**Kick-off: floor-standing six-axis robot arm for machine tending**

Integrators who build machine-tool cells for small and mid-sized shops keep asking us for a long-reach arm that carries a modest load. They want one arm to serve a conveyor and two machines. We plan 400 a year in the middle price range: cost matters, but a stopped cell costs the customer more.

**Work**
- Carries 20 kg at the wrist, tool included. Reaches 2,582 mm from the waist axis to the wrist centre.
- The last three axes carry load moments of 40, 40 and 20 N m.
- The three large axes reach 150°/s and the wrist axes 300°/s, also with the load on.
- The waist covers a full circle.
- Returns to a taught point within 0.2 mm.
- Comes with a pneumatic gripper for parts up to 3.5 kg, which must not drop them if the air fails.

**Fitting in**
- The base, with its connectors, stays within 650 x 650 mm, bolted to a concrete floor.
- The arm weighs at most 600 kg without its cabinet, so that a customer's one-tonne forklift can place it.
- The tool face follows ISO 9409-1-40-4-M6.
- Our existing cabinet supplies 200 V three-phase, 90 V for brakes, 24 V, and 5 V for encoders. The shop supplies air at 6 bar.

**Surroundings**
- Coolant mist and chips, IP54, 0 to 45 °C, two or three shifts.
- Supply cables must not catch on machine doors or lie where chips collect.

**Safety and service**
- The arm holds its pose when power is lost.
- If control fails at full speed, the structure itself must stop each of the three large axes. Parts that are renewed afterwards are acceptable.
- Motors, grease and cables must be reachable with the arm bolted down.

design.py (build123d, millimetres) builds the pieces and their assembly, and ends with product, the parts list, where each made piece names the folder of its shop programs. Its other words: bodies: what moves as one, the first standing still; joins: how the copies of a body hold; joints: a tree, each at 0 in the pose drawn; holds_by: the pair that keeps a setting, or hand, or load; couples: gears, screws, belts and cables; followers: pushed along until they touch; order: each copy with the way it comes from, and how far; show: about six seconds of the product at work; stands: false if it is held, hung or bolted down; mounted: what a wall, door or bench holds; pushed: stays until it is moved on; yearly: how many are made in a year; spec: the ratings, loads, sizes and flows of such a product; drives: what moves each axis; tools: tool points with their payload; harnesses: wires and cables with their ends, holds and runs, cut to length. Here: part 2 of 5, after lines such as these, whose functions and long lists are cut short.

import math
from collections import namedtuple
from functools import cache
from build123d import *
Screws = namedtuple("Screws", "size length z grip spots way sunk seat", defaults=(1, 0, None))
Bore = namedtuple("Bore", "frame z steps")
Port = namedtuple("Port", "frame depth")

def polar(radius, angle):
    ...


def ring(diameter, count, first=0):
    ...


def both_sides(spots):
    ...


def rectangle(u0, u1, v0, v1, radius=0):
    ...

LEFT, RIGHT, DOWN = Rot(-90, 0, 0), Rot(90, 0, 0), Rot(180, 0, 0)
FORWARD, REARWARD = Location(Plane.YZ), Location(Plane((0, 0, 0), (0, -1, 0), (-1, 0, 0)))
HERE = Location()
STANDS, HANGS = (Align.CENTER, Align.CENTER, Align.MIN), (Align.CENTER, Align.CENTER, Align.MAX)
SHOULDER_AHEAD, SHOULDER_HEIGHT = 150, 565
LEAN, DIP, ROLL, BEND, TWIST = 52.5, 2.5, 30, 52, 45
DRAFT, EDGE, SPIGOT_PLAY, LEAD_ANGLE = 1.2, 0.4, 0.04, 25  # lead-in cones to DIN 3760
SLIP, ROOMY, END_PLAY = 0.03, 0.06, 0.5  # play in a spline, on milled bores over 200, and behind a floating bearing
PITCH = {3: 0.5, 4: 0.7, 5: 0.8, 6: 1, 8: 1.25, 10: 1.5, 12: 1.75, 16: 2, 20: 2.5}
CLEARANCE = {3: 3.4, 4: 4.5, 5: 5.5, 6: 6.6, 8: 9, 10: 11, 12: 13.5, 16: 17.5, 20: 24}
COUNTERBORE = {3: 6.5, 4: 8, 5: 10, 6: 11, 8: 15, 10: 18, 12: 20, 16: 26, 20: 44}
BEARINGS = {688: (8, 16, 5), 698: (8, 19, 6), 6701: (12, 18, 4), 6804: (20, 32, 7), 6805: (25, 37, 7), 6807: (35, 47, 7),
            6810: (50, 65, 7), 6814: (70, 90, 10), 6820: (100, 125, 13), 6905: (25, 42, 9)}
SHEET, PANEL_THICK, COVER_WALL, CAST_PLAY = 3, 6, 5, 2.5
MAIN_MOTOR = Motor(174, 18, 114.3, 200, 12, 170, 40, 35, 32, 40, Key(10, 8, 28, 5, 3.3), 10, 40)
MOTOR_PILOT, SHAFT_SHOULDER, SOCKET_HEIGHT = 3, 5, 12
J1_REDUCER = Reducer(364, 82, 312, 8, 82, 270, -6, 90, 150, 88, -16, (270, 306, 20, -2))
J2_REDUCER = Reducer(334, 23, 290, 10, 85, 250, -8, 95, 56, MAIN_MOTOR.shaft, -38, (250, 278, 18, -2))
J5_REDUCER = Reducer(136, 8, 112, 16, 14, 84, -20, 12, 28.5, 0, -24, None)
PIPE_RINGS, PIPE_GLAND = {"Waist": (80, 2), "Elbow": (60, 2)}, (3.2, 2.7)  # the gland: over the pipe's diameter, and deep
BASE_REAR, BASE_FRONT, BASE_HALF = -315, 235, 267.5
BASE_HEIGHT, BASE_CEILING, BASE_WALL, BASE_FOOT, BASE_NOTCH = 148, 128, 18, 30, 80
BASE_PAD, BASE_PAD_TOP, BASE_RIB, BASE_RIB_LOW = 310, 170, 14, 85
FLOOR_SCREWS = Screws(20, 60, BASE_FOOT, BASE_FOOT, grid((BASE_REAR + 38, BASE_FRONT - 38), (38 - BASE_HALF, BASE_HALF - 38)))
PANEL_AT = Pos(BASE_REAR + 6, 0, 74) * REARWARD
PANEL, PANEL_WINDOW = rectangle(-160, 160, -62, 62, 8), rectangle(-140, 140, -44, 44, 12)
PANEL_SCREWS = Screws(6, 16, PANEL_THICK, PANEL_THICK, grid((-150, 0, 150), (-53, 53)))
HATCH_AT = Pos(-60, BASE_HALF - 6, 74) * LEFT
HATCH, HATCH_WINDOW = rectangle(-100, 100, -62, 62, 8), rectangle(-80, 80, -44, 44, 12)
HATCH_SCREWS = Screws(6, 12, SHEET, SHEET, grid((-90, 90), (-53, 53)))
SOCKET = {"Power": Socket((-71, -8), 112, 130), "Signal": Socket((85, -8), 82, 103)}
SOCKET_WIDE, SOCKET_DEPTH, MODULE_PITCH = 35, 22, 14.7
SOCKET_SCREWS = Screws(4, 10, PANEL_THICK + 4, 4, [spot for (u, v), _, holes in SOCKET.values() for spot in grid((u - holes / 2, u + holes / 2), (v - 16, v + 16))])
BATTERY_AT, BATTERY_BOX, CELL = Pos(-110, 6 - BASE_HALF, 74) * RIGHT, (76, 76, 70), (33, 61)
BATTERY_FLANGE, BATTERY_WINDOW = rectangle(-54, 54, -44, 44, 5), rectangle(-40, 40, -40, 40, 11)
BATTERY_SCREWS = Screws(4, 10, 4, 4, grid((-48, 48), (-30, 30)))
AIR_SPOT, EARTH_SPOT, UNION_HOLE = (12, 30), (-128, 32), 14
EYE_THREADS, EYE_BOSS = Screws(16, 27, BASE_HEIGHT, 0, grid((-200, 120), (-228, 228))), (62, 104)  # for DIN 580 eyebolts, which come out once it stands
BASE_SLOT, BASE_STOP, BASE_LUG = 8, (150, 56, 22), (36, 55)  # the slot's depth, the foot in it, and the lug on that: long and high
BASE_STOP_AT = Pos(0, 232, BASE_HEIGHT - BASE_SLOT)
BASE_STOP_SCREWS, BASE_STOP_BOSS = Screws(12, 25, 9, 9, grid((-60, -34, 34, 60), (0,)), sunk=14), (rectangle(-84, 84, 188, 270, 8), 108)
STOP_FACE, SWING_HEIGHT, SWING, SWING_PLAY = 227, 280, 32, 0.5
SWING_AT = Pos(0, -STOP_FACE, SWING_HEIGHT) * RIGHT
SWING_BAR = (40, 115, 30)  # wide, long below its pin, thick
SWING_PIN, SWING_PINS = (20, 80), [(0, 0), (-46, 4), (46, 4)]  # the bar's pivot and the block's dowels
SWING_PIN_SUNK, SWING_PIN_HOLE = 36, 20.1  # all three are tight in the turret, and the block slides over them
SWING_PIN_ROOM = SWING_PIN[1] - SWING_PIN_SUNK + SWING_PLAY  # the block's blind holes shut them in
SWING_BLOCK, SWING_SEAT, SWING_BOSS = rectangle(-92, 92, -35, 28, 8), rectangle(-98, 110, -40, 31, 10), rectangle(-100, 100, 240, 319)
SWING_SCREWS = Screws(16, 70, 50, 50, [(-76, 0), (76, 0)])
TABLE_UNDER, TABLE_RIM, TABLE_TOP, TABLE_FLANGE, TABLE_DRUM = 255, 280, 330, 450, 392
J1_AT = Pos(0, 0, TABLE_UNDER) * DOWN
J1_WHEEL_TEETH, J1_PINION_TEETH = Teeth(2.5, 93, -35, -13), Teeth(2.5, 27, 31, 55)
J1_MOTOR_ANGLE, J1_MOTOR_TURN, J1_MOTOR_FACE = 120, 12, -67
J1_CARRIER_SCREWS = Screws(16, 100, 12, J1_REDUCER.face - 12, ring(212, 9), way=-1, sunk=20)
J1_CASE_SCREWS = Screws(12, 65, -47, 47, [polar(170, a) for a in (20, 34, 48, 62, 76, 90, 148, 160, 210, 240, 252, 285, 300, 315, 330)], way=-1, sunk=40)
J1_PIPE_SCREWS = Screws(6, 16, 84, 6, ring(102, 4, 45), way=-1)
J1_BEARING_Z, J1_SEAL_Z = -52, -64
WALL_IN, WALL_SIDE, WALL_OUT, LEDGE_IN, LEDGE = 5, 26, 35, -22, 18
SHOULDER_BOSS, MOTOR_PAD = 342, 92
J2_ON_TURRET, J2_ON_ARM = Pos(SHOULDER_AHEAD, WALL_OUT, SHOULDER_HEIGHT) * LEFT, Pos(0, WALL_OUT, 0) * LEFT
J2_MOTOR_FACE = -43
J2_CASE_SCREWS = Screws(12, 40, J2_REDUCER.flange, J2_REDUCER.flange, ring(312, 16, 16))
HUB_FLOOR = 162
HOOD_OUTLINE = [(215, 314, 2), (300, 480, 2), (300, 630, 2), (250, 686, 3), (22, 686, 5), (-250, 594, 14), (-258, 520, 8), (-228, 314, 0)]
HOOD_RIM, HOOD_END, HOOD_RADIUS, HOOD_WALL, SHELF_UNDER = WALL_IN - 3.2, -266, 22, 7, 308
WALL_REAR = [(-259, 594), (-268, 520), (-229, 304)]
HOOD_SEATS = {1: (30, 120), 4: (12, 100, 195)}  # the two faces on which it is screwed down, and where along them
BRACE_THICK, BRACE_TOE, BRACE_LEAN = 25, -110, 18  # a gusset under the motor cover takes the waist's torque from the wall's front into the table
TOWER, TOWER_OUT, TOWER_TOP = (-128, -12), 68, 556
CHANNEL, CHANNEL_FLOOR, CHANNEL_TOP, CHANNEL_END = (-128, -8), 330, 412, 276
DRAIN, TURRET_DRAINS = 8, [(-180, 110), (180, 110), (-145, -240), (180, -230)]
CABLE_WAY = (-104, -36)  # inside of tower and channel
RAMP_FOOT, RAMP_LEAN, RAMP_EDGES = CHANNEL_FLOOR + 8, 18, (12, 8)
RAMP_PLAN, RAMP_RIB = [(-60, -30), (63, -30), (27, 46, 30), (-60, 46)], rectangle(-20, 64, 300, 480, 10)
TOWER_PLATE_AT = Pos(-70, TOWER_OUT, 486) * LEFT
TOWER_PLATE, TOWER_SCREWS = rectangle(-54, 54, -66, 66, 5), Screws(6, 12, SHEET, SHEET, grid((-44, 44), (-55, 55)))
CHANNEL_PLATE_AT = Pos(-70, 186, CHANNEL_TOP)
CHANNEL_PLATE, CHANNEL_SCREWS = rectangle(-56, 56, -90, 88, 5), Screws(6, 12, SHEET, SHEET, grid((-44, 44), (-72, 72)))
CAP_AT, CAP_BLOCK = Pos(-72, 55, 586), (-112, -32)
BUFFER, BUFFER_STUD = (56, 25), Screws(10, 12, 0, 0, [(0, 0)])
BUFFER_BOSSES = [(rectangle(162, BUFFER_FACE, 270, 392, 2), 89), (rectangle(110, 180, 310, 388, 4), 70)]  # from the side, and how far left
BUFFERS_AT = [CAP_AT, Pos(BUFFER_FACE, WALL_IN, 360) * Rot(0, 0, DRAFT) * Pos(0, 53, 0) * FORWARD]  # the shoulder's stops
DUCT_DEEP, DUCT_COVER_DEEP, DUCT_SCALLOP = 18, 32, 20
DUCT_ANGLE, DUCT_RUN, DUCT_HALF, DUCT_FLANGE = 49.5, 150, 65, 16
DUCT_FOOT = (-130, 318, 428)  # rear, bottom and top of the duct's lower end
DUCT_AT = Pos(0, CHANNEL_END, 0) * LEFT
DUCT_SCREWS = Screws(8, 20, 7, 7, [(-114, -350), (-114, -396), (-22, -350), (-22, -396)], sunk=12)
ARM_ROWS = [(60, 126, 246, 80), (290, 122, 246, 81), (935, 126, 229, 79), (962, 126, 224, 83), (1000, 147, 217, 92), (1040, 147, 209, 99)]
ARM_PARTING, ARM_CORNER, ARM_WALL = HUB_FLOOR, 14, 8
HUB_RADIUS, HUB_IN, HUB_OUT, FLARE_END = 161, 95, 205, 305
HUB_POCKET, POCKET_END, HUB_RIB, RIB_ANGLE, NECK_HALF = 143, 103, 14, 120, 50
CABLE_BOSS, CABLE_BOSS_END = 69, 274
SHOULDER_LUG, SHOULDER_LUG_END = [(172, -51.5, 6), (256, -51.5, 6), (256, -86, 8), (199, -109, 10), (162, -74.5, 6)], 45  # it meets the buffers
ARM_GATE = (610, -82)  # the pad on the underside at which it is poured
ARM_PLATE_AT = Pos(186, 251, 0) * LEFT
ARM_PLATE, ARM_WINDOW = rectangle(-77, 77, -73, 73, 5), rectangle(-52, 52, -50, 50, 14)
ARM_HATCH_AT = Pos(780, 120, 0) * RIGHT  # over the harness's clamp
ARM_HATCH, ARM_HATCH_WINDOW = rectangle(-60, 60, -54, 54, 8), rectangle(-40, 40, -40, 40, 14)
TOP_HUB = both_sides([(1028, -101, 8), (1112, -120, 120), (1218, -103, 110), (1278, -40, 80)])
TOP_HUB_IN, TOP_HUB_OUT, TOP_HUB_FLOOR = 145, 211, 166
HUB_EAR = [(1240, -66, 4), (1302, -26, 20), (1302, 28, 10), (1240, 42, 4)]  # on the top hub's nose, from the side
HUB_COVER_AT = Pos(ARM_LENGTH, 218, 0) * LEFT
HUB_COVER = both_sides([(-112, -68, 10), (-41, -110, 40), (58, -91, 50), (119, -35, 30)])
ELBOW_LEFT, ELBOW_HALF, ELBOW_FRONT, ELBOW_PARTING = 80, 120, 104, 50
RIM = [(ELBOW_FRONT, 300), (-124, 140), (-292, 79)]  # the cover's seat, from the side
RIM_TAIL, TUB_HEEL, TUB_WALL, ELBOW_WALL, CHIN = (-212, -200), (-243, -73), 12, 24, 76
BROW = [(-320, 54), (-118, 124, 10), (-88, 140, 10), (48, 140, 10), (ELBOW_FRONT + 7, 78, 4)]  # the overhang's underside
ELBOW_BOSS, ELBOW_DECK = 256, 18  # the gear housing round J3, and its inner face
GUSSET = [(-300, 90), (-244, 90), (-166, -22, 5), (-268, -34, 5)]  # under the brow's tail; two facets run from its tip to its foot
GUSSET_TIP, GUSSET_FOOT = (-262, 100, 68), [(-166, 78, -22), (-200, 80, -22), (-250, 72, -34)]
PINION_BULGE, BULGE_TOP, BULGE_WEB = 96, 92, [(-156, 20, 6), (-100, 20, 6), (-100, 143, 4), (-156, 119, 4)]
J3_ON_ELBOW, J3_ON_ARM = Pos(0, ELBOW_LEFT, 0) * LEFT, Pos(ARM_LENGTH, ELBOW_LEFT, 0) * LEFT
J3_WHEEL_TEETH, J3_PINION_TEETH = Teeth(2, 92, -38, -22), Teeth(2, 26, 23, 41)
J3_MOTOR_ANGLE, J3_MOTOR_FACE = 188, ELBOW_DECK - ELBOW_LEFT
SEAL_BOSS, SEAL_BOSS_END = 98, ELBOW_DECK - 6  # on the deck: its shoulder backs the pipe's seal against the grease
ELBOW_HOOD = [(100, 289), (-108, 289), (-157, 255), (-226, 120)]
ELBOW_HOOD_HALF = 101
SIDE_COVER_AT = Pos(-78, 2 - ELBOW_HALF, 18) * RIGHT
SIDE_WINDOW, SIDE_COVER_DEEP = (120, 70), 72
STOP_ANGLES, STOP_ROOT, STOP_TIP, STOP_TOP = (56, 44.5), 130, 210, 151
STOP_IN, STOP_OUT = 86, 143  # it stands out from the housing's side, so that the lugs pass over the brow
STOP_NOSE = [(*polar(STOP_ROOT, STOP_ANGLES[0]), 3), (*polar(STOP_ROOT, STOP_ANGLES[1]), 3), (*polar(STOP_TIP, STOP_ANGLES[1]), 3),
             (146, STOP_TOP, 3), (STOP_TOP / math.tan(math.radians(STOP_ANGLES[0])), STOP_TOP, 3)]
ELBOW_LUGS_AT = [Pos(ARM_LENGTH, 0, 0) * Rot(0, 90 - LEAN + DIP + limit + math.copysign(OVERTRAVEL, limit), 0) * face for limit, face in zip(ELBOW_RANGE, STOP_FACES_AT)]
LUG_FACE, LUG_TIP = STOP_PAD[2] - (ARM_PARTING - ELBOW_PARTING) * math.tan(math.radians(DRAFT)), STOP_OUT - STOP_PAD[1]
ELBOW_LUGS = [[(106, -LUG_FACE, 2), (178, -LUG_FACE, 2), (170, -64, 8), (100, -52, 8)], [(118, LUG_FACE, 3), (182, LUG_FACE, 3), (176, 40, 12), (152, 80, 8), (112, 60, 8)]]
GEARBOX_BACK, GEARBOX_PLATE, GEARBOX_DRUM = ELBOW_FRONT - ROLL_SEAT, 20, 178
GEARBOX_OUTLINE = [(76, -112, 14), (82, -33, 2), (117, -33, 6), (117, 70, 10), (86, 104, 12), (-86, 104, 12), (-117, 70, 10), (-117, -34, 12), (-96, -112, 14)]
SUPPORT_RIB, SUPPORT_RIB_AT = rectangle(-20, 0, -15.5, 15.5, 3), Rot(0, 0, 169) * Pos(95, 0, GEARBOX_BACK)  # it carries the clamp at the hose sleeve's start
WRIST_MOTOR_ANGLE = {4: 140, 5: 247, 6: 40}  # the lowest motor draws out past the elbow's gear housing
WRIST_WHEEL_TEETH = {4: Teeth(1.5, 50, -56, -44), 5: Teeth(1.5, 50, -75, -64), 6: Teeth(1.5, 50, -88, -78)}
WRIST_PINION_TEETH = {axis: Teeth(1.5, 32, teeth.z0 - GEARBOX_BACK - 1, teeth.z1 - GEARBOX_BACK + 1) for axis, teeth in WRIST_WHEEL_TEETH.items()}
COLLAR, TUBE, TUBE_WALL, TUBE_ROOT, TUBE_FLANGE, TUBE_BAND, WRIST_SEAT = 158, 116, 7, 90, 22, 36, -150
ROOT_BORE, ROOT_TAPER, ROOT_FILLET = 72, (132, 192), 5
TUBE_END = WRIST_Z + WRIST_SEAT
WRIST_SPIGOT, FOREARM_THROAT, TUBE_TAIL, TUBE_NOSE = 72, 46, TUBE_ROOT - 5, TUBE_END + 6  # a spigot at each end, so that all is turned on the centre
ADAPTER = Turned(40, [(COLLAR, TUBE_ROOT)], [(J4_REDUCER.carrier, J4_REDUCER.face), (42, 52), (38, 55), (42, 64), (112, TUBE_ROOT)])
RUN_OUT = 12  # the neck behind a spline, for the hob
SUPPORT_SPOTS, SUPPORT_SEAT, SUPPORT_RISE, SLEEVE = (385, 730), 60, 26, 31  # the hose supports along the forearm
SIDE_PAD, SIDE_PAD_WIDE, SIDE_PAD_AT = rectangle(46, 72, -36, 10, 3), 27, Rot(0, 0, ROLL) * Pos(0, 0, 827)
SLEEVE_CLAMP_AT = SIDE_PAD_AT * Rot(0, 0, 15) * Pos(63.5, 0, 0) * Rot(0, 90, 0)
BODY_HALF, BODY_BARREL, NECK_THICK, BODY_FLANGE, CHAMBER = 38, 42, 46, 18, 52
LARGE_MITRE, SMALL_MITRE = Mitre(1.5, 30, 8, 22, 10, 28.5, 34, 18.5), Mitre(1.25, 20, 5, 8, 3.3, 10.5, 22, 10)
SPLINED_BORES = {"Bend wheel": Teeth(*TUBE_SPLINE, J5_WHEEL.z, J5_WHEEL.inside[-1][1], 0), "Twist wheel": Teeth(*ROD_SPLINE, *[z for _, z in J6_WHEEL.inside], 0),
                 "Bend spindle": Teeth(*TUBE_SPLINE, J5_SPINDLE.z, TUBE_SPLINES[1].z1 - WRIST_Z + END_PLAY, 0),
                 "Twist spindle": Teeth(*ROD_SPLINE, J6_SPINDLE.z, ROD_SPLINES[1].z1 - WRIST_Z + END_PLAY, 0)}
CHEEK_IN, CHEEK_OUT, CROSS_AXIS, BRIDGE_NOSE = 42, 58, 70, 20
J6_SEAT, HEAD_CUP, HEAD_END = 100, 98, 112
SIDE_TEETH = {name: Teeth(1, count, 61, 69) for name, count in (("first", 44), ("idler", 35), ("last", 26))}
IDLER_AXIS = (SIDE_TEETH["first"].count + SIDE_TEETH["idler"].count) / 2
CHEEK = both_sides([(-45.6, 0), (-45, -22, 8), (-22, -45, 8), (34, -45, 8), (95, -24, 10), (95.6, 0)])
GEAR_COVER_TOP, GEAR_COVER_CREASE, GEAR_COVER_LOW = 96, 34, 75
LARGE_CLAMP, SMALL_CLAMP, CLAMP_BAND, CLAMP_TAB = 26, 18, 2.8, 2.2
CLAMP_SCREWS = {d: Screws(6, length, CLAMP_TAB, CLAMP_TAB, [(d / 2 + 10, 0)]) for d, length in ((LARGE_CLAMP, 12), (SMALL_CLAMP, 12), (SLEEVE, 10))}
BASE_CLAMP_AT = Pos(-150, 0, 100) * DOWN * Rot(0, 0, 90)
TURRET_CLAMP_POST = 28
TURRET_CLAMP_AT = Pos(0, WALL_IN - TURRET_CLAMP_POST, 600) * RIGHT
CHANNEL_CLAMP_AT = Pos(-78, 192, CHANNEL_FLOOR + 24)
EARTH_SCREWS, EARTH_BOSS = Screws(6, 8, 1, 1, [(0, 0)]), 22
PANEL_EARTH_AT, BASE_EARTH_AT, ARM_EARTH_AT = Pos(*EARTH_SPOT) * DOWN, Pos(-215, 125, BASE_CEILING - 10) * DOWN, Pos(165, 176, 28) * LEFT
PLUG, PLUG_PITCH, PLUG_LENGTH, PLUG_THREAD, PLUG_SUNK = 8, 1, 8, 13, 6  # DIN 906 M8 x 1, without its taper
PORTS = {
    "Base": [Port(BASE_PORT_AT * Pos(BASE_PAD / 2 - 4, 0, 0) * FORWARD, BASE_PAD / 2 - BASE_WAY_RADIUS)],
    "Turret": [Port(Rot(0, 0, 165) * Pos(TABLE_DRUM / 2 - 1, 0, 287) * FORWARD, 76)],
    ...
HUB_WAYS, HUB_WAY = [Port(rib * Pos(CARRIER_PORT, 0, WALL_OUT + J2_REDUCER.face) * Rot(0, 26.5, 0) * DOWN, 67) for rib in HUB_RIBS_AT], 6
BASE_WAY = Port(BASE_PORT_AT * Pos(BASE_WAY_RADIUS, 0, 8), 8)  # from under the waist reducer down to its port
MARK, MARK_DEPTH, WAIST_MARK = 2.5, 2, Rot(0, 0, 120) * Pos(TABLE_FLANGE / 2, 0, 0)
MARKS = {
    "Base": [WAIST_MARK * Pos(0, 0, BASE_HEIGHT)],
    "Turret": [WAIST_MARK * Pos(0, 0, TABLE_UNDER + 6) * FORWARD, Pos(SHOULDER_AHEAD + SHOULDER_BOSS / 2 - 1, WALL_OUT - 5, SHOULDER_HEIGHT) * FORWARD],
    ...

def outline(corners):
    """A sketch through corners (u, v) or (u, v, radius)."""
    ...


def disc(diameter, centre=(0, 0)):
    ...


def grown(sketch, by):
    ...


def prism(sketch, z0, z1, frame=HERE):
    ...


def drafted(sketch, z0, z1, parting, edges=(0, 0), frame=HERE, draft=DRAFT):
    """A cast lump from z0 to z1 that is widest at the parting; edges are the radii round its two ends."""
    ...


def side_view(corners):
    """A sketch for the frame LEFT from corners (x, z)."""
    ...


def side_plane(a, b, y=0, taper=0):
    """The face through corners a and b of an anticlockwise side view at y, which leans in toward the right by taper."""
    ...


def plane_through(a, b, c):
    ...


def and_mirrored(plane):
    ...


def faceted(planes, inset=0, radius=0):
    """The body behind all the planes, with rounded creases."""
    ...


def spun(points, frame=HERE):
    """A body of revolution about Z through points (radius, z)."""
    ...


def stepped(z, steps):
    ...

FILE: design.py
def bored(bore):
    """What a stepped bore takes away."""
    points, z = [(0, bore.z)], bore.z
    for diameter, end, *lead in bore.steps:
        way = math.copysign(1, end - z)
        points += [(diameter / 2 + lead[0], z), (diameter / 2, z + way * lead[0])] if lead else [(diameter / 2, z)]
        points.append((diameter / 2, z := end))
    return spun([*points, (0, z)], bore.frame)


def cut(*features):
    """Takes features, or lists of them, out of the part that is being built."""
    add([tool for feature in features for tool in (feature if isinstance(feature, list) else [feature])], mode=Mode.SUBTRACT, clean=False)


def seats(screws, frame=HERE):
    return [frame * Pos(u, v, screws.z) * (HERE if screws.way > 0 else DOWN) for u, v in screws.spots]


def thread_depth(screws):
    return screws.length - screws.grip + 2 * PITCH[screws.size]


def drill_depth(screws):
    return thread_depth(screws) + 2 * PITCH[screws.size]


def clearance_holes(screws, *frames, past=1):
    steps = [(screws.seat or COUNTERBORE[screws.size], 0), (CLEARANCE[screws.size], -screws.grip - past)]
    hole = bored(Bore(HERE, screws.sunk, steps[not screws.sunk:2 if screws.grip else 1]))
    return [seat * hole for frame in frames or [HERE] for seat in seats(screws, frame)]


def tapped_holes(screws, *frames, past=0):
    steps = [(screws.size, -thread_depth(screws) - past), (screws.size - PITCH[screws.size], -drill_depth(screws) - past)]
    hole = bored(Bore(Pos(0, 0, -screws.grip), 0, steps))
    return [seat * hole for frame in frames or [HERE] for seat in seats(screws, frame)]


def drilled(port, diameter, mouth=()):
    """A grease way that ends in the drill's point."""
    return spun([(0, PLUG_SUNK), *stepped(PLUG_SUNK, [*mouth, (diameter, -port.depth)]), (0, -port.depth - 0.3 * diameter)], port.frame)


def grease_ports(piece):
    return [drilled(port, PLUG - PLUG_PITCH, [(PLUG, -PLUG_THREAD)]) for port in PORTS[piece]]


def zero_marks(piece):
    return [drilled(Port(place, MARK_DEPTH), MARK) for place in MARKS[piece]]


def ring_groove(bore, cord):
    """In a face at z = 0; it squeezes its O-ring by a fifth."""
    return spun(rectangle(bore / 2 - 0.15 * cord, bore / 2 + 1.2 * cord, -0.8 * cord, 0))


def gear_outline(teeth):
    """Involute teeth of 20 degrees, the first on +X."""
    pitch = teeth.module * teeth.count / 2
    base, tip, root = pitch * math.cos(math.radians(20)), pitch + 1.2 * teeth.module, pitch - 1.25 * teeth.module
    involute = lambda r: math.tan(math.acos(base / r)) - math.acos(base / r)
    half = lambda r: math.degrees((math.pi * teeth.module / 2 - teeth.backlash) / (2 * pitch) + involute(pitch) - involute(max(r, base)))
    start, step = max(root, base), 360 / teeth.count
    edges = []
    for at in (k * step for k in range(teeth.count)):
        for side in (-1, 1):
            edges.append(Edge.make_three_point_arc(*[polar(r, at + side * half(r)) for r in (start, (start + tip) / 2, tip)]))
            if root < base:
                edges.append(Edge.make_line(polar(root, at + side * half(root)), polar(base, at + side * half(root))))
        edges.append(Edge.make_line(polar(tip, at - half(tip)), polar(tip, at + half(tip))))
        edges.append(Edge.make_line(polar(root, at + half(root)), polar(root, at + step - half(root))))
    return Wire(edges)


def cut_teeth(teeth):
    gaps = Face(Wire.make_circle(teeth.module * (teeth.count / 2 + 3)), [gear_outline(teeth)])
    extrude(Pos(0, 0, teeth.z0) * gaps, teeth.z1 - teeth.z0, dir=(0, 0, 1), mode=Mode.SUBTRACT)


def spline_necks(splines):
    """Diameter, start and end of the necks behind a shaft's two splines."""
    near, far = splines
    return [(near.module * (near.count - 3), z, z + RUN_OUT) for z in (near.z1, far.z0 - RUN_OUT)]


def splined_bore(piece):
    teeth = SPLINED_BORES[piece]
    return prism(Face(gear_outline(teeth)), teeth.z0, teeth.z1)


def keyway(bore, key, z0, z1):
    add(prism(outline(rectangle(0, bore / 2 + key.in_hub, -key.width / 2, key.width / 2)), z0, z1), mode=Mode.SUBTRACT)


def key_at(shaft, key, z):
    """Where a key lies in its seat on the +X side of a shaft."""
    return Pos(shaft / 2 - key.in_shaft, 0, z) * Rot(0, 90, 0)


def parallel_key(key):
    """DIN 6885 A."""
    with BuildPart() as bar:
        with BuildSketch():
            SlotOverall(key.length, key.width)
        extrude(amount=key.height)
    return bar.part


def centres(wheel, pinion):
    return wheel.module * (wheel.count + pinion.count) / 2


def in_mesh(wheel, pinion, angle, turn=0):
    """How far a pinion that stands at that angle from its wheel is turned, so that their teeth interleave."""
    return angle + 180 + (180 + (angle - turn) * wheel.count) / pinion.count


# ---- The outer bodies of the castings

def base_plan(inset):
    rear, front, half, notch = BASE_REAR + inset, BASE_FRONT - inset, BASE_HALF - inset, BASE_NOTCH
    return outline(both_sides([(rear, notch - half, 12), (rear + notch, notch - half, 20 + inset), (rear + notch, -half, 12),
                               (front - notch, -half, 12), (front - notch, notch - half, 20 + inset), (front, notch - half, 12)]))


@cache
def base_skin():
    with BuildPart() as base:
        add(drafted(outline(rectangle(BASE_REAR, BASE_FRONT, -BASE_HALF, BASE_HALF, 24)), 0, BASE_FOOT, 0, (0, 4)))
        add(drafted(base_plan(1), 0, BASE_HEIGHT, 0, (0, 8)))
        add(drafted(disc(BASE_PAD), BASE_HEIGHT - 5, BASE_PAD_TOP, 0, draft=10))
    return base.part


HOOD_FACES = [side_plane(a, b, WALL_IN, a[2]) for a, b in zip(HOOD_OUTLINE, HOOD_OUTLINE[1:])]


@cache
def hood_body(inset, left=HOOD_RIM, play=0):
    """The motor cover's shape, or what lies inset inside it, with play on all faces but its seats."""
    faces = [face if k in HOOD_SEATS else face.offset(-play) for k, face in enumerate(HOOD_FACES)]
    with BuildPart() as hood:
        add(faceted([*faces, Plane((0, HOOD_END + play, 0), z_dir=(0, -1, 0)), Plane((0, 100, 0), z_dir=(0, 1, 0)), Plane((0, 0, 200), z_dir=(0, 0, -1))],
                    inset, HOOD_RADIUS - inset))
        split(bisect_by=Plane.XZ.offset(-left))
        split(bisect_by=Plane((0, 0, SHELF_UNDER), z_dir=(0, math.tan(math.radians(DRAFT)), 1)))
    return hood.part


def table_slab(top):
    return drafted(side_view(rectangle(-300, 300, TABLE_UNDER - 20, top)), -300, 300, WALL_IN, frame=LEFT)


RAMP_AT = Pos(0, TOWER_OUT, RAMP_FOOT) * Rot(RAMP_LEAN, 0, 0)


@cache
def turret_skin():
    shoulder = (SHOULDER_AHEAD, -SHOULDER_HEIGHT)
    wall = [(190, 270), *[(x, z, HOOD_RADIUS) for x, z, *_ in HOOD_OUTLINE[1:5] + WALL_REAR], (-205, 270)]
    with BuildPart() as turret:
        for diameter, top in ((TABLE_FLANGE, TABLE_RIM), (TABLE_DRUM, TABLE_TOP)):
            add(prism(disc(diameter), TABLE_UNDER, top + 1) & table_slab(top))
        add(drafted(side_view(wall), WALL_IN, WALL_SIDE, 0, (0, 12), LEFT))
        add(drafted(disc(SHOULDER_BOSS, shoulder), WALL_IN, WALL_OUT, 0, frame=LEFT))
        add(hood_body(HOOD_WALL, WALL_IN, CAST_PLAY) & table_slab(TABLE_TOP - 2))  # the shelf under the motor cover
        add(drafted(side_view(rectangle(-176, 35, 266, 320, 10)), -STOP_FACE - 3, 0, 0, frame=LEFT))  # the waist motor's seat
        add(drafted(side_view(rectangle(-176, -100, 266, 320, 10)), HOOD_END + HOOD_WALL + CAST_PLAY, 0, 0, frame=LEFT))  # the shelf's rib
        add(drafted(side_view(rectangle(-20, 175, 300, 366, 12)), WALL_IN, 58, 0, (0, 8), LEFT))  # the wall's foot
        add(drafted(side_view(RAMP_RIB), WALL_IN, TOWER_OUT, 0, frame=LEFT).split(Plane(RAMP_AT * RIGHT)))
        add(drafted(side_view(rectangle(*TOWER, 340, TOWER_TOP, 8)), WALL_IN, TOWER_OUT, 0, frame=LEFT))
        add(drafted(side_view(rectangle(*CAP_BLOCK, TOWER_TOP + 14, CAP_AT.position.Z + 4, 8)), WALL_IN, 88, 0, (0, 4), LEFT))
        add(drafted(side_view(rectangle(CAP_BLOCK[0] + 8, CAP_BLOCK[1] - 8, TOWER_TOP - 8, TOWER_TOP + 22, 4)), WALL_IN, 64, 0, frame=LEFT))
        add([drafted(side_view(corners), WALL_IN, left, 0, frame=LEFT) for corners, left in BUFFER_BOSSES])
        add(drafted(side_view(SWING_BOSS), -STOP_FACE - 3, 0, 0, frame=LEFT).split(Plane.XY.offset(TABLE_UNDER)))
        add(drafted(side_view(rectangle(CHANNEL[0] - 7, CHANNEL[1] + 5, 308, CHANNEL_TOP + 8, 7)), WALL_IN, CHANNEL_END, 0, frame=LEFT))
    return turret.part


def on_duct(along, across):
    """A place on the duct, measured from the shoulder's axis."""
    return tuple(Vector(SHOULDER_AHEAD, SHOULDER_HEIGHT) + Vector(-along, across).rotate(Axis.Z, DUCT_ANGLE))[:2]


def duct_plan(inset):
    half, (rear, low, high) = DUCT_HALF - inset, DUCT_FOOT
    meets = lambda side, z: (on_duct(0, side)[0] - (on_duct(0, side)[1] - z) / math.tan(math.radians(DUCT_ANGLE)), z)
    return side_view([(*on_duct(-half, half), half - 1), (*on_duct(-half, -half), half - 1), (*meets(-half, low + inset), 60 - inset),
                      (rear + inset, low + inset, 26 - inset), (rear + inset, high - inset, 26 - inset), (*meets(half, high - inset), 20 + inset)])


def duct_spots(inset):
    """The places of the cover's screws, that far inside the duct's edge."""
    spots = [*[on_duct(along, side * (DUCT_HALF - inset)) for along in (5, DUCT_RUN) for side in (-1, 1)], on_duct(inset - DUCT_HALF, 0),
             (DUCT_FOOT[0] + inset, 373), (-68, DUCT_FOOT[1] + inset)]
    return [(x, -z) for x, z in spots]


def duct_scallops(grow, floor):
    top = DUCT_DEEP + DUCT_COVER_DEEP
    return [Pos(*spot) * spun([(0, floor), (DUCT_SCALLOP + grow, floor), (DUCT_SCALLOP + grow + 2, top), (0, top)]) for spot in duct_spots(DUCT_FLANGE - 1 - DUCT_SCALLOP)]


@cache
def duct_skin():
    return drafted(duct_plan(0), 0, DUCT_DEEP, DUCT_DEEP)


@cache
def duct_cover_skin():
    with BuildPart() as cover:
        add(drafted(duct_plan(0), DUCT_DEEP, DUCT_DEEP + DUCT_COVER_DEEP, 0, (0, 6), draft=3))
        cut(duct_scallops(0, DUCT_DEEP + COVER_WALL + 1))
    return cover.part


def arm_section(x, y0, y1, half, corner):
    lean = math.tan(math.radians(DRAFT))
    return Plane.YZ.offset(x) * outline(both_sides([(y0, lean * (ARM_PARTING - y0) - half, corner), (ARM_PARTING, -half, 0), (y1, lean * (y1 - ARM_PARTING) - half, corner)]))


def flared(radius, reach, half, crown):
    """A hub and the web that runs from it, tangent, to a narrower end."""
    touch = math.degrees(math.atan2(half, reach) + math.acos(radius / math.hypot(reach, half)))
    with BuildSketch() as web:
        with BuildLine():
            ThreePointArc(polar(radius, touch), (-radius, 0), polar(radius, -touch))
            Polyline(polar(radius, -touch), (reach, -half), (reach + crown, 0), (reach, half), polar(radius, touch))
        make_face()
        fillet(web.vertices().group_by(Axis.X)[-2], half / 4)
    return web.sketch


@cache
def arm_skin():
    with BuildSketch() as pocket:
        Circle(HUB_POCKET)
        split(bisect_by=Plane.YZ.offset(POCKET_END), keep=Keep.BOTTOM)
        fillet(pocket.vertices().group_by(Axis.X)[-1], 14)
    with BuildPart() as arm:
        add(drafted(flared(HUB_RADIUS, FLARE_END + 20, 72, 2), HUB_IN, HUB_OUT, ARM_PARTING, (4, 9), LEFT))
        split(bisect_by=plane_through((170, HUB_IN, 0), (FLARE_END, 128, 0), (170, HUB_IN, -1)))
        loft([arm_section(*row, ARM_CORNER) for row in ARM_ROWS], ruled=True)
        add(drafted(pocket.sketch, HUB_FLOOR, 260, 260, (5, 0), LEFT), mode=Mode.SUBTRACT)
        add(drafted(outline(rectangle(0, 130, -NECK_HALF, NECK_HALF, 12)), HUB_FLOOR - 2, 244, 0, (0, 9), LEFT))
        add(drafted(disc(2 * CABLE_BOSS), HUB_FLOOR - 2, CABLE_BOSS_END, 0, (0, 3), LEFT))
        for side in (-1, 1):
            rib = LEFT * Rot(0, 0, side * RIB_ANGLE)
            add(drafted(outline(rectangle(50, 150, -HUB_RIB / 2, HUB_RIB / 2, 5)), HUB_FLOOR - 2, HUB_OUT - 6, 0, (0, 3), rib))
            add(drafted(disc(28, (HUB_POCKET, 0)), HUB_FLOOR - 2, HUB_OUT + 3, 0, (0, 2), rib))
        add(drafted(grown(outline(ARM_PLATE), 4), -22, 0, -22, frame=ARM_PLATE_AT))
        add(drafted(outline(TOP_HUB), TOP_HUB_IN, TOP_HUB_OUT, ARM_PARTING, (4, 3), LEFT))
        add(drafted(side_view(HUB_EAR), TOP_HUB_IN + 2, TOP_HUB_OUT, ARM_PARTING, (3, 2), LEFT))
        add(drafted(grown(outline(HUB_COVER), 1), -10, 0, -10, frame=HUB_COVER_AT))
        add(prism(outline([(-22, 0), (22, 0), (19, 16), (-19, 16)]), 0, 6, Pos(ARM_GATE[0], ARM_PARTING, ARM_GATE[1])))
        add(drafted(side_view(rectangle(1052, 1082, 95, 130, 8)), TOP_HUB_IN + 2, ARM_PARTING + 12, ARM_PARTING, (3, 3), LEFT))  # the lug on the top hub's rim
        add(drafted(side_view(SHOULDER_LUG), SHOULDER_LUG_END, 134, ARM_PARTING, frame=LEFT))
        add([drafted(outline(lug), LUG_TIP, ARM_PARTING, ARM_PARTING, frame=place) for lug, place in zip(ELBOW_LUGS, ELBOW_LUGS_AT)])
        add(drafted(grown(outline(ARM_HATCH), 3), -8, 0, -8, frame=ARM_HATCH_AT))
    return arm.part


SHOULDER_FACETS = and_mirrored(Plane((0, ELBOW_HALF, 262), z_dir=(0, 38, 32))) + and_mirrored(Plane((RIM[1][0], ELBOW_HALF, 0), z_dir=(-20, 168, 0)))
RIM_FACES = [side_plane(a, b) for a, b in zip(RIM, RIM[1:])]


def rear_gusset():
    with BuildPart() as gusset:
        add(drafted(side_view(GUSSET), ELBOW_PARTING, GUSSET_TIP[1], 0, frame=LEFT))
        for a, b in zip(GUSSET_FOOT, GUSSET_FOOT[1:]):
            split(bisect_by=plane_through(GUSSET_TIP, a, b), keep=Keep.BOTTOM)
    return gusset.part


def pinion_bulge():
    """The round over the elbow's pinion, and the web from it up to the brow."""
    with BuildPart() as bulge:
        add(drafted(disc(PINION_BULGE), 52, BULGE_TOP - ELBOW_DECK, 0, (0, 8), J3_MOTOR_AT))
        add(drafted(side_view(BULGE_WEB), ELBOW_LEFT - 10, BULGE_TOP - 6, 0, (0, 3), LEFT))
    return bulge.part


def stop_nose():
    """Ahead of the housing's front it leaves room for the gearbox."""
    with BuildPart() as nose:
        add(drafted(side_view(STOP_NOSE), ELBOW_PARTING, STOP_OUT, 0, frame=LEFT))
        cut(prism(side_view(rectangle(ELBOW_FRONT, STOP_TIP, CHIN, STOP_TIP)), 0, STOP_IN, LEFT))
    return nose.part


@cache
def elbow_skin():
    with BuildPart() as elbow:
        add(drafted(side_view([(ELBOW_FRONT + 7, TUB_HEEL[1], 70), (ELBOW_FRONT + 7, 330), (-365, 330), (*TUB_HEEL, 70)]), -ELBOW_HALF, ELBOW_LEFT - 4, ELBOW_PARTING, (8, 8), LEFT))
        add(drafted(side_view([(ELBOW_FRONT + 7, 330), (-320, 330), *BROW]), ELBOW_PARTING, ELBOW_HALF, 0, frame=LEFT))
        add(rear_gusset())
        add(prism(side_view([(200, -200), (200, CHIN), (ELBOW_FRONT, CHIN), *RIM, RIM_TAIL]), -200, 200, LEFT), mode=Mode.INTERSECT)
        for facet in [*SHOULDER_FACETS, side_plane(RIM[2], RIM_TAIL, ELBOW_PARTING, -DRAFT)]:
            split(bisect_by=facet, keep=Keep.BOTTOM)
        add([elbow_boss(), pinion_bulge(), stop_nose()])
        add(drafted(side_window(17), -16, 0, -16, frame=SIDE_COVER_AT))  # the side cover's seat
    return elbow.part


def elbow_boss():
    with BuildPart() as boss:
        add(drafted(disc(ELBOW_BOSS), ELBOW_DECK, ELBOW_LEFT, ELBOW_PARTING, (8, 0), LEFT))
        add(drafted(disc(SEAL_BOSS), SEAL_BOSS_END, ELBOW_DECK, ELBOW_DECK, (3, 0), LEFT))
    return boss.part


@cache
def elbow_hood(inset):
    faces = [side_plane(a, b) for a, b in zip(ELBOW_HOOD, ELBOW_HOOD[1:])]
    faces += and_mirrored(Plane((0, ELBOW_HOOD_HALF, 170), z_dir=(0, 1, math.tan(math.radians(1.5)))))
    faces += and_mirrored(plane_through((-97, ELBOW_HOOD_HALF, 168), (-224, 84, 124), (-157, ELBOW_HOOD_HALF - 4, 255)))
    return faceted([*faces, Plane((130, 0, 0), z_dir=(1, 0, 0)), Plane((0, 0, 60), z_dir=(0, 0, -1))], inset, 3)


def under_rim(lift):
    return prism(side_view([(200, 0), (200, RIM[0][1] + lift), *[(x, z + lift) for x, z in RIM], (RIM[2][0], 0)]), -200, 200, LEFT)


RIM_PLAN = both_sides([(1, -86, 8), (62, 1 - ELBOW_HALF, 10), (278, 1 - ELBOW_HALF, 40), (451, -99, 8)])  # square to the front face of the rim


def elbow_cover_skin(stock=0):
    with BuildPart() as cover:
        add(drafted(outline(RIM_PLAN), -10, 70, 0, frame=Location(RIM_FACES[0])) & under_rim(8))
        add(elbow_hood(0))
        add(under_rim(-stock), mode=Mode.SUBTRACT)
    return cover.part


def side_window(grow):
    return outline(rectangle(-SIDE_WINDOW[0] - grow, SIDE_WINDOW[0] + grow, -SIDE_WINDOW[1] - grow, SIDE_WINDOW[1] + grow, 24 + grow))


@cache
def side_cover_skin():
    with BuildPart() as cover:
        add(drafted(side_window(16), 0, 7, 0, (0, 2)))
        add(drafted(side_window(4), 0, SIDE_COVER_DEEP, 0, (0, 22), draft=2))
    return cover.part


def wrist_motor_spot(axis):
    return polar(centres(WRIST_WHEEL_TEETH[axis], WRIST_PINION_TEETH[axis]), WRIST_MOTOR_ANGLE[axis])


@cache
def gearbox_skin():
    with BuildPart() as box:
        add(drafted(outline(GEARBOX_OUTLINE), GEARBOX_BACK, GEARBOX_BACK + GEARBOX_PLATE, GEARBOX_BACK, (0, 3)))
        add(drafted(disc(GEARBOX_DRUM), GEARBOX_BACK, 0, GEARBOX_BACK))
        add(drafted(outline(SUPPORT_RIB), 0, -GEARBOX_BACK, 0, frame=SUPPORT_RIB_AT))
        for axis, teeth in WRIST_PINION_TEETH.items():
            add(drafted(disc(72, wrist_motor_spot(axis)), GEARBOX_BACK, GEARBOX_BACK + max(teeth.z1, 44) + 12, GEARBOX_BACK, (0, 6)))
    return box.part


SUPPORTS_AT = [Pos(0, 0, z) * Rot(0, 0, 90 + ROLL) * Pos(SUPPORT_SEAT, 0, 0) * Rot(0, 90, 0) for z in SUPPORT_SPOTS]


@cache
def forearm_skin():
    flange, spigot, nose = TUBE_ROOT + TUBE_FLANGE, (ADAPTER.inside[-1][0] - SPIGOT_PLAY) / 2, (WRIST_SPIGOT - SPIGOT_PLAY) / 2
    rim, band = COLLAR / 2, TUBE / 2 - 2
    with BuildPart() as tube:
        add(spun([(0, TUBE_TAIL), (spigot - EDGE, TUBE_TAIL), (spigot, TUBE_TAIL + EDGE), (spigot, TUBE_ROOT),
                  (rim - EDGE, TUBE_ROOT), (rim, TUBE_ROOT + EDGE), (rim, flange - EDGE), (rim - EDGE, flange), (TUBE / 2 + 1, flange, ROOT_FILLET),
                  (band, TUBE_END - TUBE_BAND), (band, TUBE_END - EDGE), (band - EDGE, TUBE_END),
                  (nose, TUBE_END), (nose, TUBE_NOSE - EDGE), (nose - EDGE, TUBE_NOSE), (0, TUBE_NOSE)]))
        for pad in SUPPORTS_AT:
            add(drafted(outline(rectangle(-38, 38, -14, 14, 6)), -10, 0, -10, frame=pad, draft=5))
        add(drafted(side_view(SIDE_PAD), 0, SIDE_PAD_WIDE, 0, frame=SIDE_PAD_AT * LEFT).split(Plane(SLEEVE_CLAMP_AT), Keep.BOTTOM))
    return tube.part


def wrist_scoop():
    """Where the head folds in against the neck."""
    return side_view([(-131, 70), (-131, 41, 10), (-108, NECK_THICK / 2, 14), (-33, NECK_THICK / 2, 24), (-22, 70)])


@cache
def wrist_body_skin():
    rim = TUBE / 2 - 2
    with BuildPart() as body:
        add(spun([(0, WRIST_SEAT), (rim, WRIST_SEAT), (rim, WRIST_SEAT + BODY_FLANGE + 6, 12), (BODY_HALF - 1, -94, 40), (BODY_HALF - 2, -20), (0, -20)], FORWARD))
        for turn in (0, 180):
            add(prism(wrist_scoop(), -70, 70, Rot(turn, 0, 0) * LEFT), mode=Mode.SUBTRACT)
        add(prism(disc(2 * BODY_BARREL), -BODY_HALF, BODY_HALF, LEFT))
    return body.part


@cache
def wrist_head_skin():
    """Right cheek, bridge and cup. The left cheek is screwed on, so that the head goes onto the wrist from the side, with its reducers in it."""
    nose = CROSS_AXIS - BRIDGE_NOSE
    with BuildPart() as head:
        add(prism(flared(J5_REDUCER.outside / 2, 100, 28, 0.7), -CHEEK_OUT, 1 - CHEEK_IN, LEFT))
        cut(prism(outline(both_sides([(-CHEEK_IN, 0), (-CHEEK_IN - 2, -90), (0, -90)])), -100, 110, FORWARD))
        add(prism(outline(both_sides([(nose - 0.3, 0), (nose, -9, 12), (72, -27, 12), (97, -25, 6), (97.6, 0)])), 4 - CHEEK_OUT, CHEEK_IN, LEFT))
        add(spun([(0, 62), (19, 62), (HEAD_CUP / 2, 98, 4), (HEAD_CUP / 2, HEAD_END), (0, HEAD_END)], FORWARD))
    return head.part


@cache
def gear_cover_skin():
    with BuildPart() as cover:
        add(drafted(outline(CHEEK), CHEEK_OUT, GEAR_COVER_TOP, 0, (0, 2)))
        split(bisect_by=plane_through((GEAR_COVER_CREASE, 0, GEAR_COVER_TOP), (CHEEK[4][0], 0, GEAR_COVER_LOW), (GEAR_COVER_CREASE, 1, GEAR_COVER_TOP)), keep=Keep.BOTTOM)
    return cover.part


# ---- Where the motors and gears stand

def motor_screws(motor):
    return Screws(motor.screw, {12: 35, 8: 25, 5: 16}[motor.screw], -motor.plate, motor.plate, ring(motor.circle, 4, 45), way=-1)


J1_MOTOR_AT = J1_AT * Pos(*polar(centres(J1_WHEEL_TEETH, J1_PINION_TEETH), J1_MOTOR_ANGLE), J1_MOTOR_FACE) * Rot(0, 0, J1_MOTOR_TURN)
J1_ROTOR_AT = J1_MOTOR_AT * Rot(0, 0, in_mesh(J1_WHEEL_TEETH, J1_PINION_TEETH, J1_MOTOR_ANGLE) - J1_MOTOR_TURN)
J2_MOTOR_AT = J2_ON_TURRET * Pos(0, 0, J2_MOTOR_FACE) * Rot(0, 0, 90)
J3_MOTOR_AT = J3_ON_ELBOW * Pos(*polar(centres(J3_WHEEL_TEETH, J3_PINION_TEETH), J3_MOTOR_ANGLE), J3_MOTOR_FACE)
J3_ROTOR_AT = J3_MOTOR_AT * Rot(0, 0, in_mesh(J3_WHEEL_TEETH, J3_PINION_TEETH, J3_MOTOR_ANGLE))
WRIST_MOTOR_AT = {axis: Pos(*wrist_motor_spot(axis), GEARBOX_BACK) for axis in WRIST_MOTOR_ANGLE}
WRIST_ROTOR_AT = {axis: WRIST_MOTOR_AT[axis] * Rot(0, 0, in_mesh(WRIST_WHEEL_TEETH[axis], WRIST_PINION_TEETH[axis], angle)) for axis, angle in WRIST_MOTOR_ANGLE.items()}
IDLER_TURN = in_mesh(SIDE_TEETH["first"], SIDE_TEETH["idler"], 0)
IDLER_AT = Pos(IDLER_AXIS, 0, 0) * LEFT * Rot(0, 0, IDLER_TURN)
LAST_TURN = 180 / SIDE_TEETH["last"].count
LAST_SHAFT_AT = Pos(CROSS_AXIS, 0, 0) * LEFT * Rot(0, 0, LAST_TURN)
# In each mitre pair a tooth meets a gap.
J5_INPUT_TURN, J6_INPUT_TURN = (ROLL + 180 / LARGE_MITRE.count) % (360 / LARGE_MITRE.count), 180 / SMALL_MITRE.count - LAST_TURN
FIRST_FLAT = (ROLL - BEND + 180 / SMALL_MITRE.count) % (360 / SMALL_MITRE.count)  # from the first gear's tooth to its shaft's flat


def clamp_pad(diameter):
    return outline(rectangle(-10, diameter / 2 + 21, -12, 12, 6))


# ---- Base and turret

BASE_BORE = Bore(HERE, BASE_PAD_TOP, [(J1_REDUCER.carrier + ROOMY, TABLE_UNDER - J1_REDUCER.face, 0.8),
                                      (80 + PIPE_GLAND[0], TABLE_UNDER - J1_REDUCER.face - PIPE_GLAND[1]), (80, BASE_CEILING - 1)])
BASE_OPENINGS = {"connector plate": (PANEL_AT, PANEL, PANEL_WINDOW, PANEL_SCREWS), "hatch": (HATCH_AT, HATCH, HATCH_WINDOW, HATCH_SCREWS),
                 "battery box": (BATTERY_AT, BATTERY_FLANGE, BATTERY_WINDOW, BATTERY_SCREWS)}

def milled_flat(half_u, half_v, *_):
    """The flat that is milled on a drafted wall for a plate or valve."""
    return rectangle(-half_u - 5, half_u + 5, -half_v - 5, half_v + 5, 11)


BASE_STOP_SEAT = rectangle(*[side * half for half in ((BASE_STOP[0] + ROOMY) / 2, BASE_STOP[1] / 2 + 14) for side in (-1, 1)], 11)
WINDOW_LAND = 12  # behind this depth a cast bevel takes the edge off each window, where hands and harness pass


def base_room():
    with BuildPart() as room:
        add(drafted(base_plan(BASE_WALL), 0, BASE_CEILING, 0, (0, 8), draft=1.5))
        for frame, _, window, _ in BASE_OPENINGS.values():
            add(drafted(grown(outline(window), BASE_WALL - WINDOW_LAND), -BASE_WALL, 1 - WINDOW_LAND, -BASE_WALL, frame=frame, draft=45))
        for angle in (45, 135, 225, 315):
            cut(drafted(outline(rectangle(62, 330, -BASE_RIB / 2, BASE_RIB / 2, 5)), BASE_RIB_LOW, BASE_CEILING + 1, BASE_HEIGHT, (3, 0), Rot(0, 0, angle), 1.5))
        cut(drafted(clamp_pad(LARGE_CLAMP), -40, 0, -40, frame=BASE_CLAMP_AT, draft=1.5),
            drafted(disc(EARTH_BOSS), -12, 0, -12, frame=BASE_EARTH_AT, draft=1.5),
            drafted(outline(BASE_STOP_BOSS[0]), BASE_STOP_BOSS[1], BASE_HEIGHT, BASE_HEIGHT, draft=1.5),
            [drafted(disc(EYE_BOSS[0], spot), EYE_BOSS[1], BASE_HEIGHT, BASE_HEIGHT, draft=1.5) for spot in EYE_THREADS.spots])
    return room.part


def make_base():
    with BuildPart() as base:
        add(base_skin())
        cut([base_room(), bored(BASE_BORE), prism(outline(BASE_STOP_SEAT), 0, BASE_SLOT, BASE_STOP_AT)])
        for frame, corners, window, screws in BASE_OPENINGS.values():
            cut(prism(outline(milled_flat(*corners[2])), 0, 10, frame), prism(outline(window), -BASE_WALL - 2, 1, frame), tapped_holes(screws, frame))
        cut(clearance_holes(FLOOR_SCREWS),
            tapped_holes(EYE_THREADS),
            tapped_holes(J1_CARRIER_SCREWS, J1_AT),
            tapped_holes(J1_PIPE_SCREWS, J1_AT),
            tapped_holes(CLAMP_SCREWS[LARGE_CLAMP], BASE_CLAMP_AT),
            tapped_holes(EARTH_SCREWS, BASE_EARTH_AT),
            tapped_holes(BASE_STOP_SCREWS, BASE_STOP_AT),
            grease_ports("Base"),
            zero_marks("Base"))
        cut(drilled(BASE_WAY, HUB_WAY))
    return base.part


def plate(corners, screws):
    with BuildPart() as sheet:
        extrude(outline(corners), screws.grip)
        cut(clearance_holes(screws))
    return sheet.part


def make_connector_plate():
    with BuildPart() as panel:
        add(plate(PANEL, PANEL_SCREWS))
        with BuildSketch() as openings:
            for socket in SOCKET.values():
                with Locations(socket.spot):
                    RectangleRounded(socket.cutout, SOCKET_WIDE, 3)
            with Locations(AIR_SPOT):
                Circle(UNION_HOLE / 2)
        extrude(openings.sketch, PANEL_THICK, mode=Mode.SUBTRACT)
        cut(tapped_holes(SOCKET_SCREWS),
            tapped_holes(EARTH_SCREWS, PANEL_EARTH_AT))
    return panel.part


def make_base_stop():
    with BuildPart() as stop:
        Box(*BASE_STOP, align=STANDS)
        chamfer(stop.edges().filter_by(Axis.Y).group_by(Axis.Z)[0], 2 * EDGE)
        Box(BASE_LUG[0], BASE_STOP[1], BASE_LUG[1], align=STANDS)
        cut(clearance_holes(BASE_STOP_SCREWS))
    return stop.part


def make_base_hatch():
    return plate(HATCH, HATCH_SCREWS)


WAIST_BORE = Bore(J1_AT, 0, [(J1_REDUCER.body + ROOMY, -9, 0.8), (246, -38), (BEARINGS[6820][1], J1_BEARING_Z - END_PLAY, 0.5), (118, -54), (100, J1_SEAL_Z, 0.5), (84, -92)])
WAIST_PINION_BORE = Bore(J1_MOTOR_AT, 0, [(MAIN_MOTOR.pilot, MOTOR_PILOT + 1, 0.5), (80, 60)])
SHOULDER_BORE = Bore(J2_ON_TURRET, TOWER_OUT - WALL_OUT, [(SHOULDER_BOSS, 0), (J2_REDUCER.body + ROOMY, -12, 0.8), (MAIN_MOTOR.pilot, J2_MOTOR_FACE - 1)])
BUFFER_SEAT = Bore(CAP_AT, 6, [(BUFFER[0] + 2, 0)])
MOTOR_SEAT = rectangle(-MOTOR_PAD, MOTOR_PAD, -MOTOR_PAD, MOTOR_PAD, 30)
CHANNEL_FLAT, CHANNEL_WINDOW = rectangle(-70, 70, -92, 100), rectangle(-32, 32, -74, 72, 11)
HOOD_SPOT_FACE, HOOD_TAP_PAST = 1.5, 8  # the ledge is tapped right through
HOOD_SCREWS = Screws(6, 16, -HOOD_SPOT_FACE, HOOD_WALL - HOOD_SPOT_FACE, [(0, 0)], sunk=HOOD_SPOT_FACE)


def on_hood(face, along):
    """A screw's place on the rim of one face of the motor cover."""
    plane = HOOD_FACES[face]
    return Location(plane) * Pos(along, -15 * math.copysign(1, plane.y_dir.Y), 0)


HOOD_SCREWS_AT = [on_hood(face, along) for face, places in HOOD_SEATS.items() for along in places]


def ramp_room():
    patch = prism(side_view(rectangle(CABLE_WAY[1] - 12, 57, RAMP_FOOT, TOWER_TOP - 24)), WALL_IN, TOWER_OUT - 10, LEFT)
    with BuildPart() as wall:
        add(patch.split(Plane.YZ.offset(CABLE_WAY[1])))
        extrude(Pos(0, 0, RAMP_FOOT) * outline(RAMP_PLAN), TOWER_TOP - RAMP_FOOT, dir=(0, *polar(1, 90 + RAMP_LEAN)), mode=Mode.SUBTRACT)
        fillet(wall.edges(Select.NEW).group_by(Axis.Y)[0], RAMP_EDGES[0])
        beside = wall.faces().sort_by(Axis.X)[0].edges().filter_by(Axis.Y, reverse=True)
        fillet(beside.sort_by(Axis.Y)[:-1], RAMP_EDGES[1])
    with BuildPart() as room:
        add(patch)
        add(wall.part, mode=Mode.SUBTRACT)
    return room.part


def turret_room():
    """The cable way from the waist's bore through tower and channel."""
    with BuildPart() as room:
        add(ramp_room())
        add(prism(side_view(rectangle(*CABLE_WAY, CHANNEL_FLOOR + 8, TOWER_TOP - 12, 10)), -10, TOWER_OUT - 10, LEFT))
        add(prism(side_view(rectangle(CABLE_WAY[0] + 3, CABLE_WAY[1] - 3, 442, 530, 10)), 0, TOWER_OUT + 10, LEFT))
        add(prism(side_view(rectangle(*CABLE_WAY, CHANNEL_FLOOR + 8, CHANNEL_TOP - 10, 10)), 0, CHANNEL_END + 10, LEFT))
        cut(prism(clamp_pad(SMALL_CLAMP), -20, 0, CHANNEL_CLAMP_AT))
    return room.part


def wall_brace():
    inner_face = side_plane(*HOOD_OUTLINE[:2], WALL_IN, -DRAFT).offset(-HOOD_WALL - CAST_PLAY - BRACE_THICK)
    with BuildPart() as brace:
        add(hood_body(HOOD_WALL, WALL_IN, CAST_PLAY))
        split(bisect_by=inner_face)
        split(bisect_by=Plane((0, BRACE_TOE, TABLE_TOP), z_dir=(0, *polar(1, -BRACE_LEAN))))
    return brace.part


@cache
def turret_casting():
    with BuildPart() as turret:
        add(turret_skin())
        add(hood_body(HOOD_WALL, WALL_IN, CAST_PLAY).split(Plane.XZ.offset(-LEDGE_IN), Keep.BOTTOM))  # the ledge under the cover's rim
        cut(drafted(grown(side_view([(x, max(z, TABLE_TOP - 24), 40) for x, z, _ in HOOD_OUTLINE]), -HOOD_WALL - LEDGE), LEDGE_IN - 1, WALL_IN, LEDGE_IN - 1, (0, 5), LEFT))
        add(wall_brace())
        add(drafted(outline(MOTOR_SEAT), 0, 20, 20, frame=J2_MOTOR_AT))
        add(drafted(clamp_pad(LARGE_CLAMP), -TURRET_CLAMP_POST, 0, -TURRET_CLAMP_POST, frame=TURRET_CLAMP_AT))
    return turret.part


def make_turret():
    with BuildPart() as turret:
        add(turret_casting())
        cut(turret_room())
        cut(prism(outline(CHANNEL_WINDOW), -16, 0, CHANNEL_PLATE_AT),
            prism(outline(MOTOR_SEAT), -20, 0, J1_MOTOR_AT),
            prism(outline(CHANNEL_FLAT), 0, 12, CHANNEL_PLATE_AT),
            prism(outline(SWING_SEAT), 0, 6, SWING_AT))
        cut([bored(bore) for bore in (WAIST_BORE, WAIST_PINION_BORE, SHOULDER_BORE, BUFFER_SEAT)])
        cut([prism(disc(DRAIN, spot), TABLE_UNDER, TABLE_TOP) for spot in TURRET_DRAINS],
            clearance_holes(J1_CASE_SCREWS, J1_AT),
            tapped_holes(J2_CASE_SCREWS, J2_ON_TURRET),
            tapped_holes(motor_screws(MAIN_MOTOR), J1_MOTOR_AT, J2_MOTOR_AT),
            tapped_holes(TOWER_SCREWS, TOWER_PLATE_AT),
            tapped_holes(CHANNEL_SCREWS, CHANNEL_PLATE_AT),
            tapped_holes(DUCT_SCREWS, DUCT_AT),
            tapped_holes(CLAMP_SCREWS[LARGE_CLAMP], TURRET_CLAMP_AT),
            tapped_holes(CLAMP_SCREWS[SMALL_CLAMP], CHANNEL_CLAMP_AT),
            tapped_holes(HOOD_SCREWS, *HOOD_SCREWS_AT, past=HOOD_TAP_PAST),
            tapped_holes(BUFFER_STUD, *BUFFERS_AT),
            tapped_holes(SWING_SCREWS, SWING_AT),
            [prism(disc(SWING_PIN[0], spot), -SWING_PIN_SUNK, 0, SWING_AT) for spot in SWING_PINS],
            grease_ports("Turret"),
            zero_marks("Turret"))
    return turret.part


def make_motor_cover():
    with BuildPart() as cover:
        add(hood_body(0))
        cut(hood_body(HOOD_WALL, WALL_OUT))
        cut(clearance_holes(HOOD_SCREWS, *HOOD_SCREWS_AT))
    return cover.part


def make_tower_plate():
    return plate(TOWER_PLATE, TOWER_SCREWS)


def make_channel_plate():
    return plate(CHANNEL_PLATE, CHANNEL_SCREWS)


def swing_bar_plan():
    half, length = SWING_BAR[0] / 2, SWING_BAR[1]
    return outline([(-half, -length, 3), (half, -length, 3), (half, half, half - 0.5), (-half, half, half - 0.5)])


def make_swing_stop():
    with BuildPart() as bar:
        extrude(swing_bar_plan(), SWING_BAR[2])
        cut(prism(disc(SWING_PIN[0] + SWING_PLAY), 0, SWING_BAR[2]))
    return bar.part


def swing_pocket():
    """The bar swings between its two slanted walls."""
    half, depth = SWING_BAR[0] / 2 + SWING_PLAY, 62
    apex = half / math.sin(math.radians(SWING))
    mouth = (apex + depth) * math.tan(math.radians(SWING))
    return outline([(-mouth, -depth), (mouth, -depth), (0, apex, half - 1.5)])


def make_swing_block():
    with BuildPart() as block:
        add(plate(SWING_BLOCK, SWING_SCREWS))
        cut(prism(swing_pocket(), 0, SWING_BAR[2] + 2 * SWING_PLAY))
        cut([prism(disc(SWING_PIN_HOLE, spot), 0, SWING_PIN_ROOM) for spot in SWING_PINS])
    return block.part


DUCT_COVER_SCREWS = Screws(5, 16, DUCT_DEEP + 4.5, 4.5, duct_spots(7.5), sunk=3)
DUCT_WINDOWS = [rectangle(CABLE_WAY[0] + 4, CABLE_WAY[1] - 4, -402, -342, 12), rectangle(SHOULDER_AHEAD - 45, SHOULDER_AHEAD + 45, -SHOULDER_HEIGHT - 45, 45 - SHOULDER_HEIGHT, 44)]


def duct_room():
    with BuildPart() as room:
        add(drafted(duct_plan(DUCT_FLANGE), 9, DUCT_DEEP, DUCT_DEEP, (2, 0)))
        add([drafted(outline(window), -12, 10, 10, draft=2) for window in DUCT_WINDOWS])
    return room.part


def make_duct():
    with BuildPart() as duct:
        add(duct_skin())
        cut(duct_room())
        cut(clearance_holes(DUCT_SCREWS),
            tapped_holes(DUCT_COVER_SCREWS))
    return duct.part
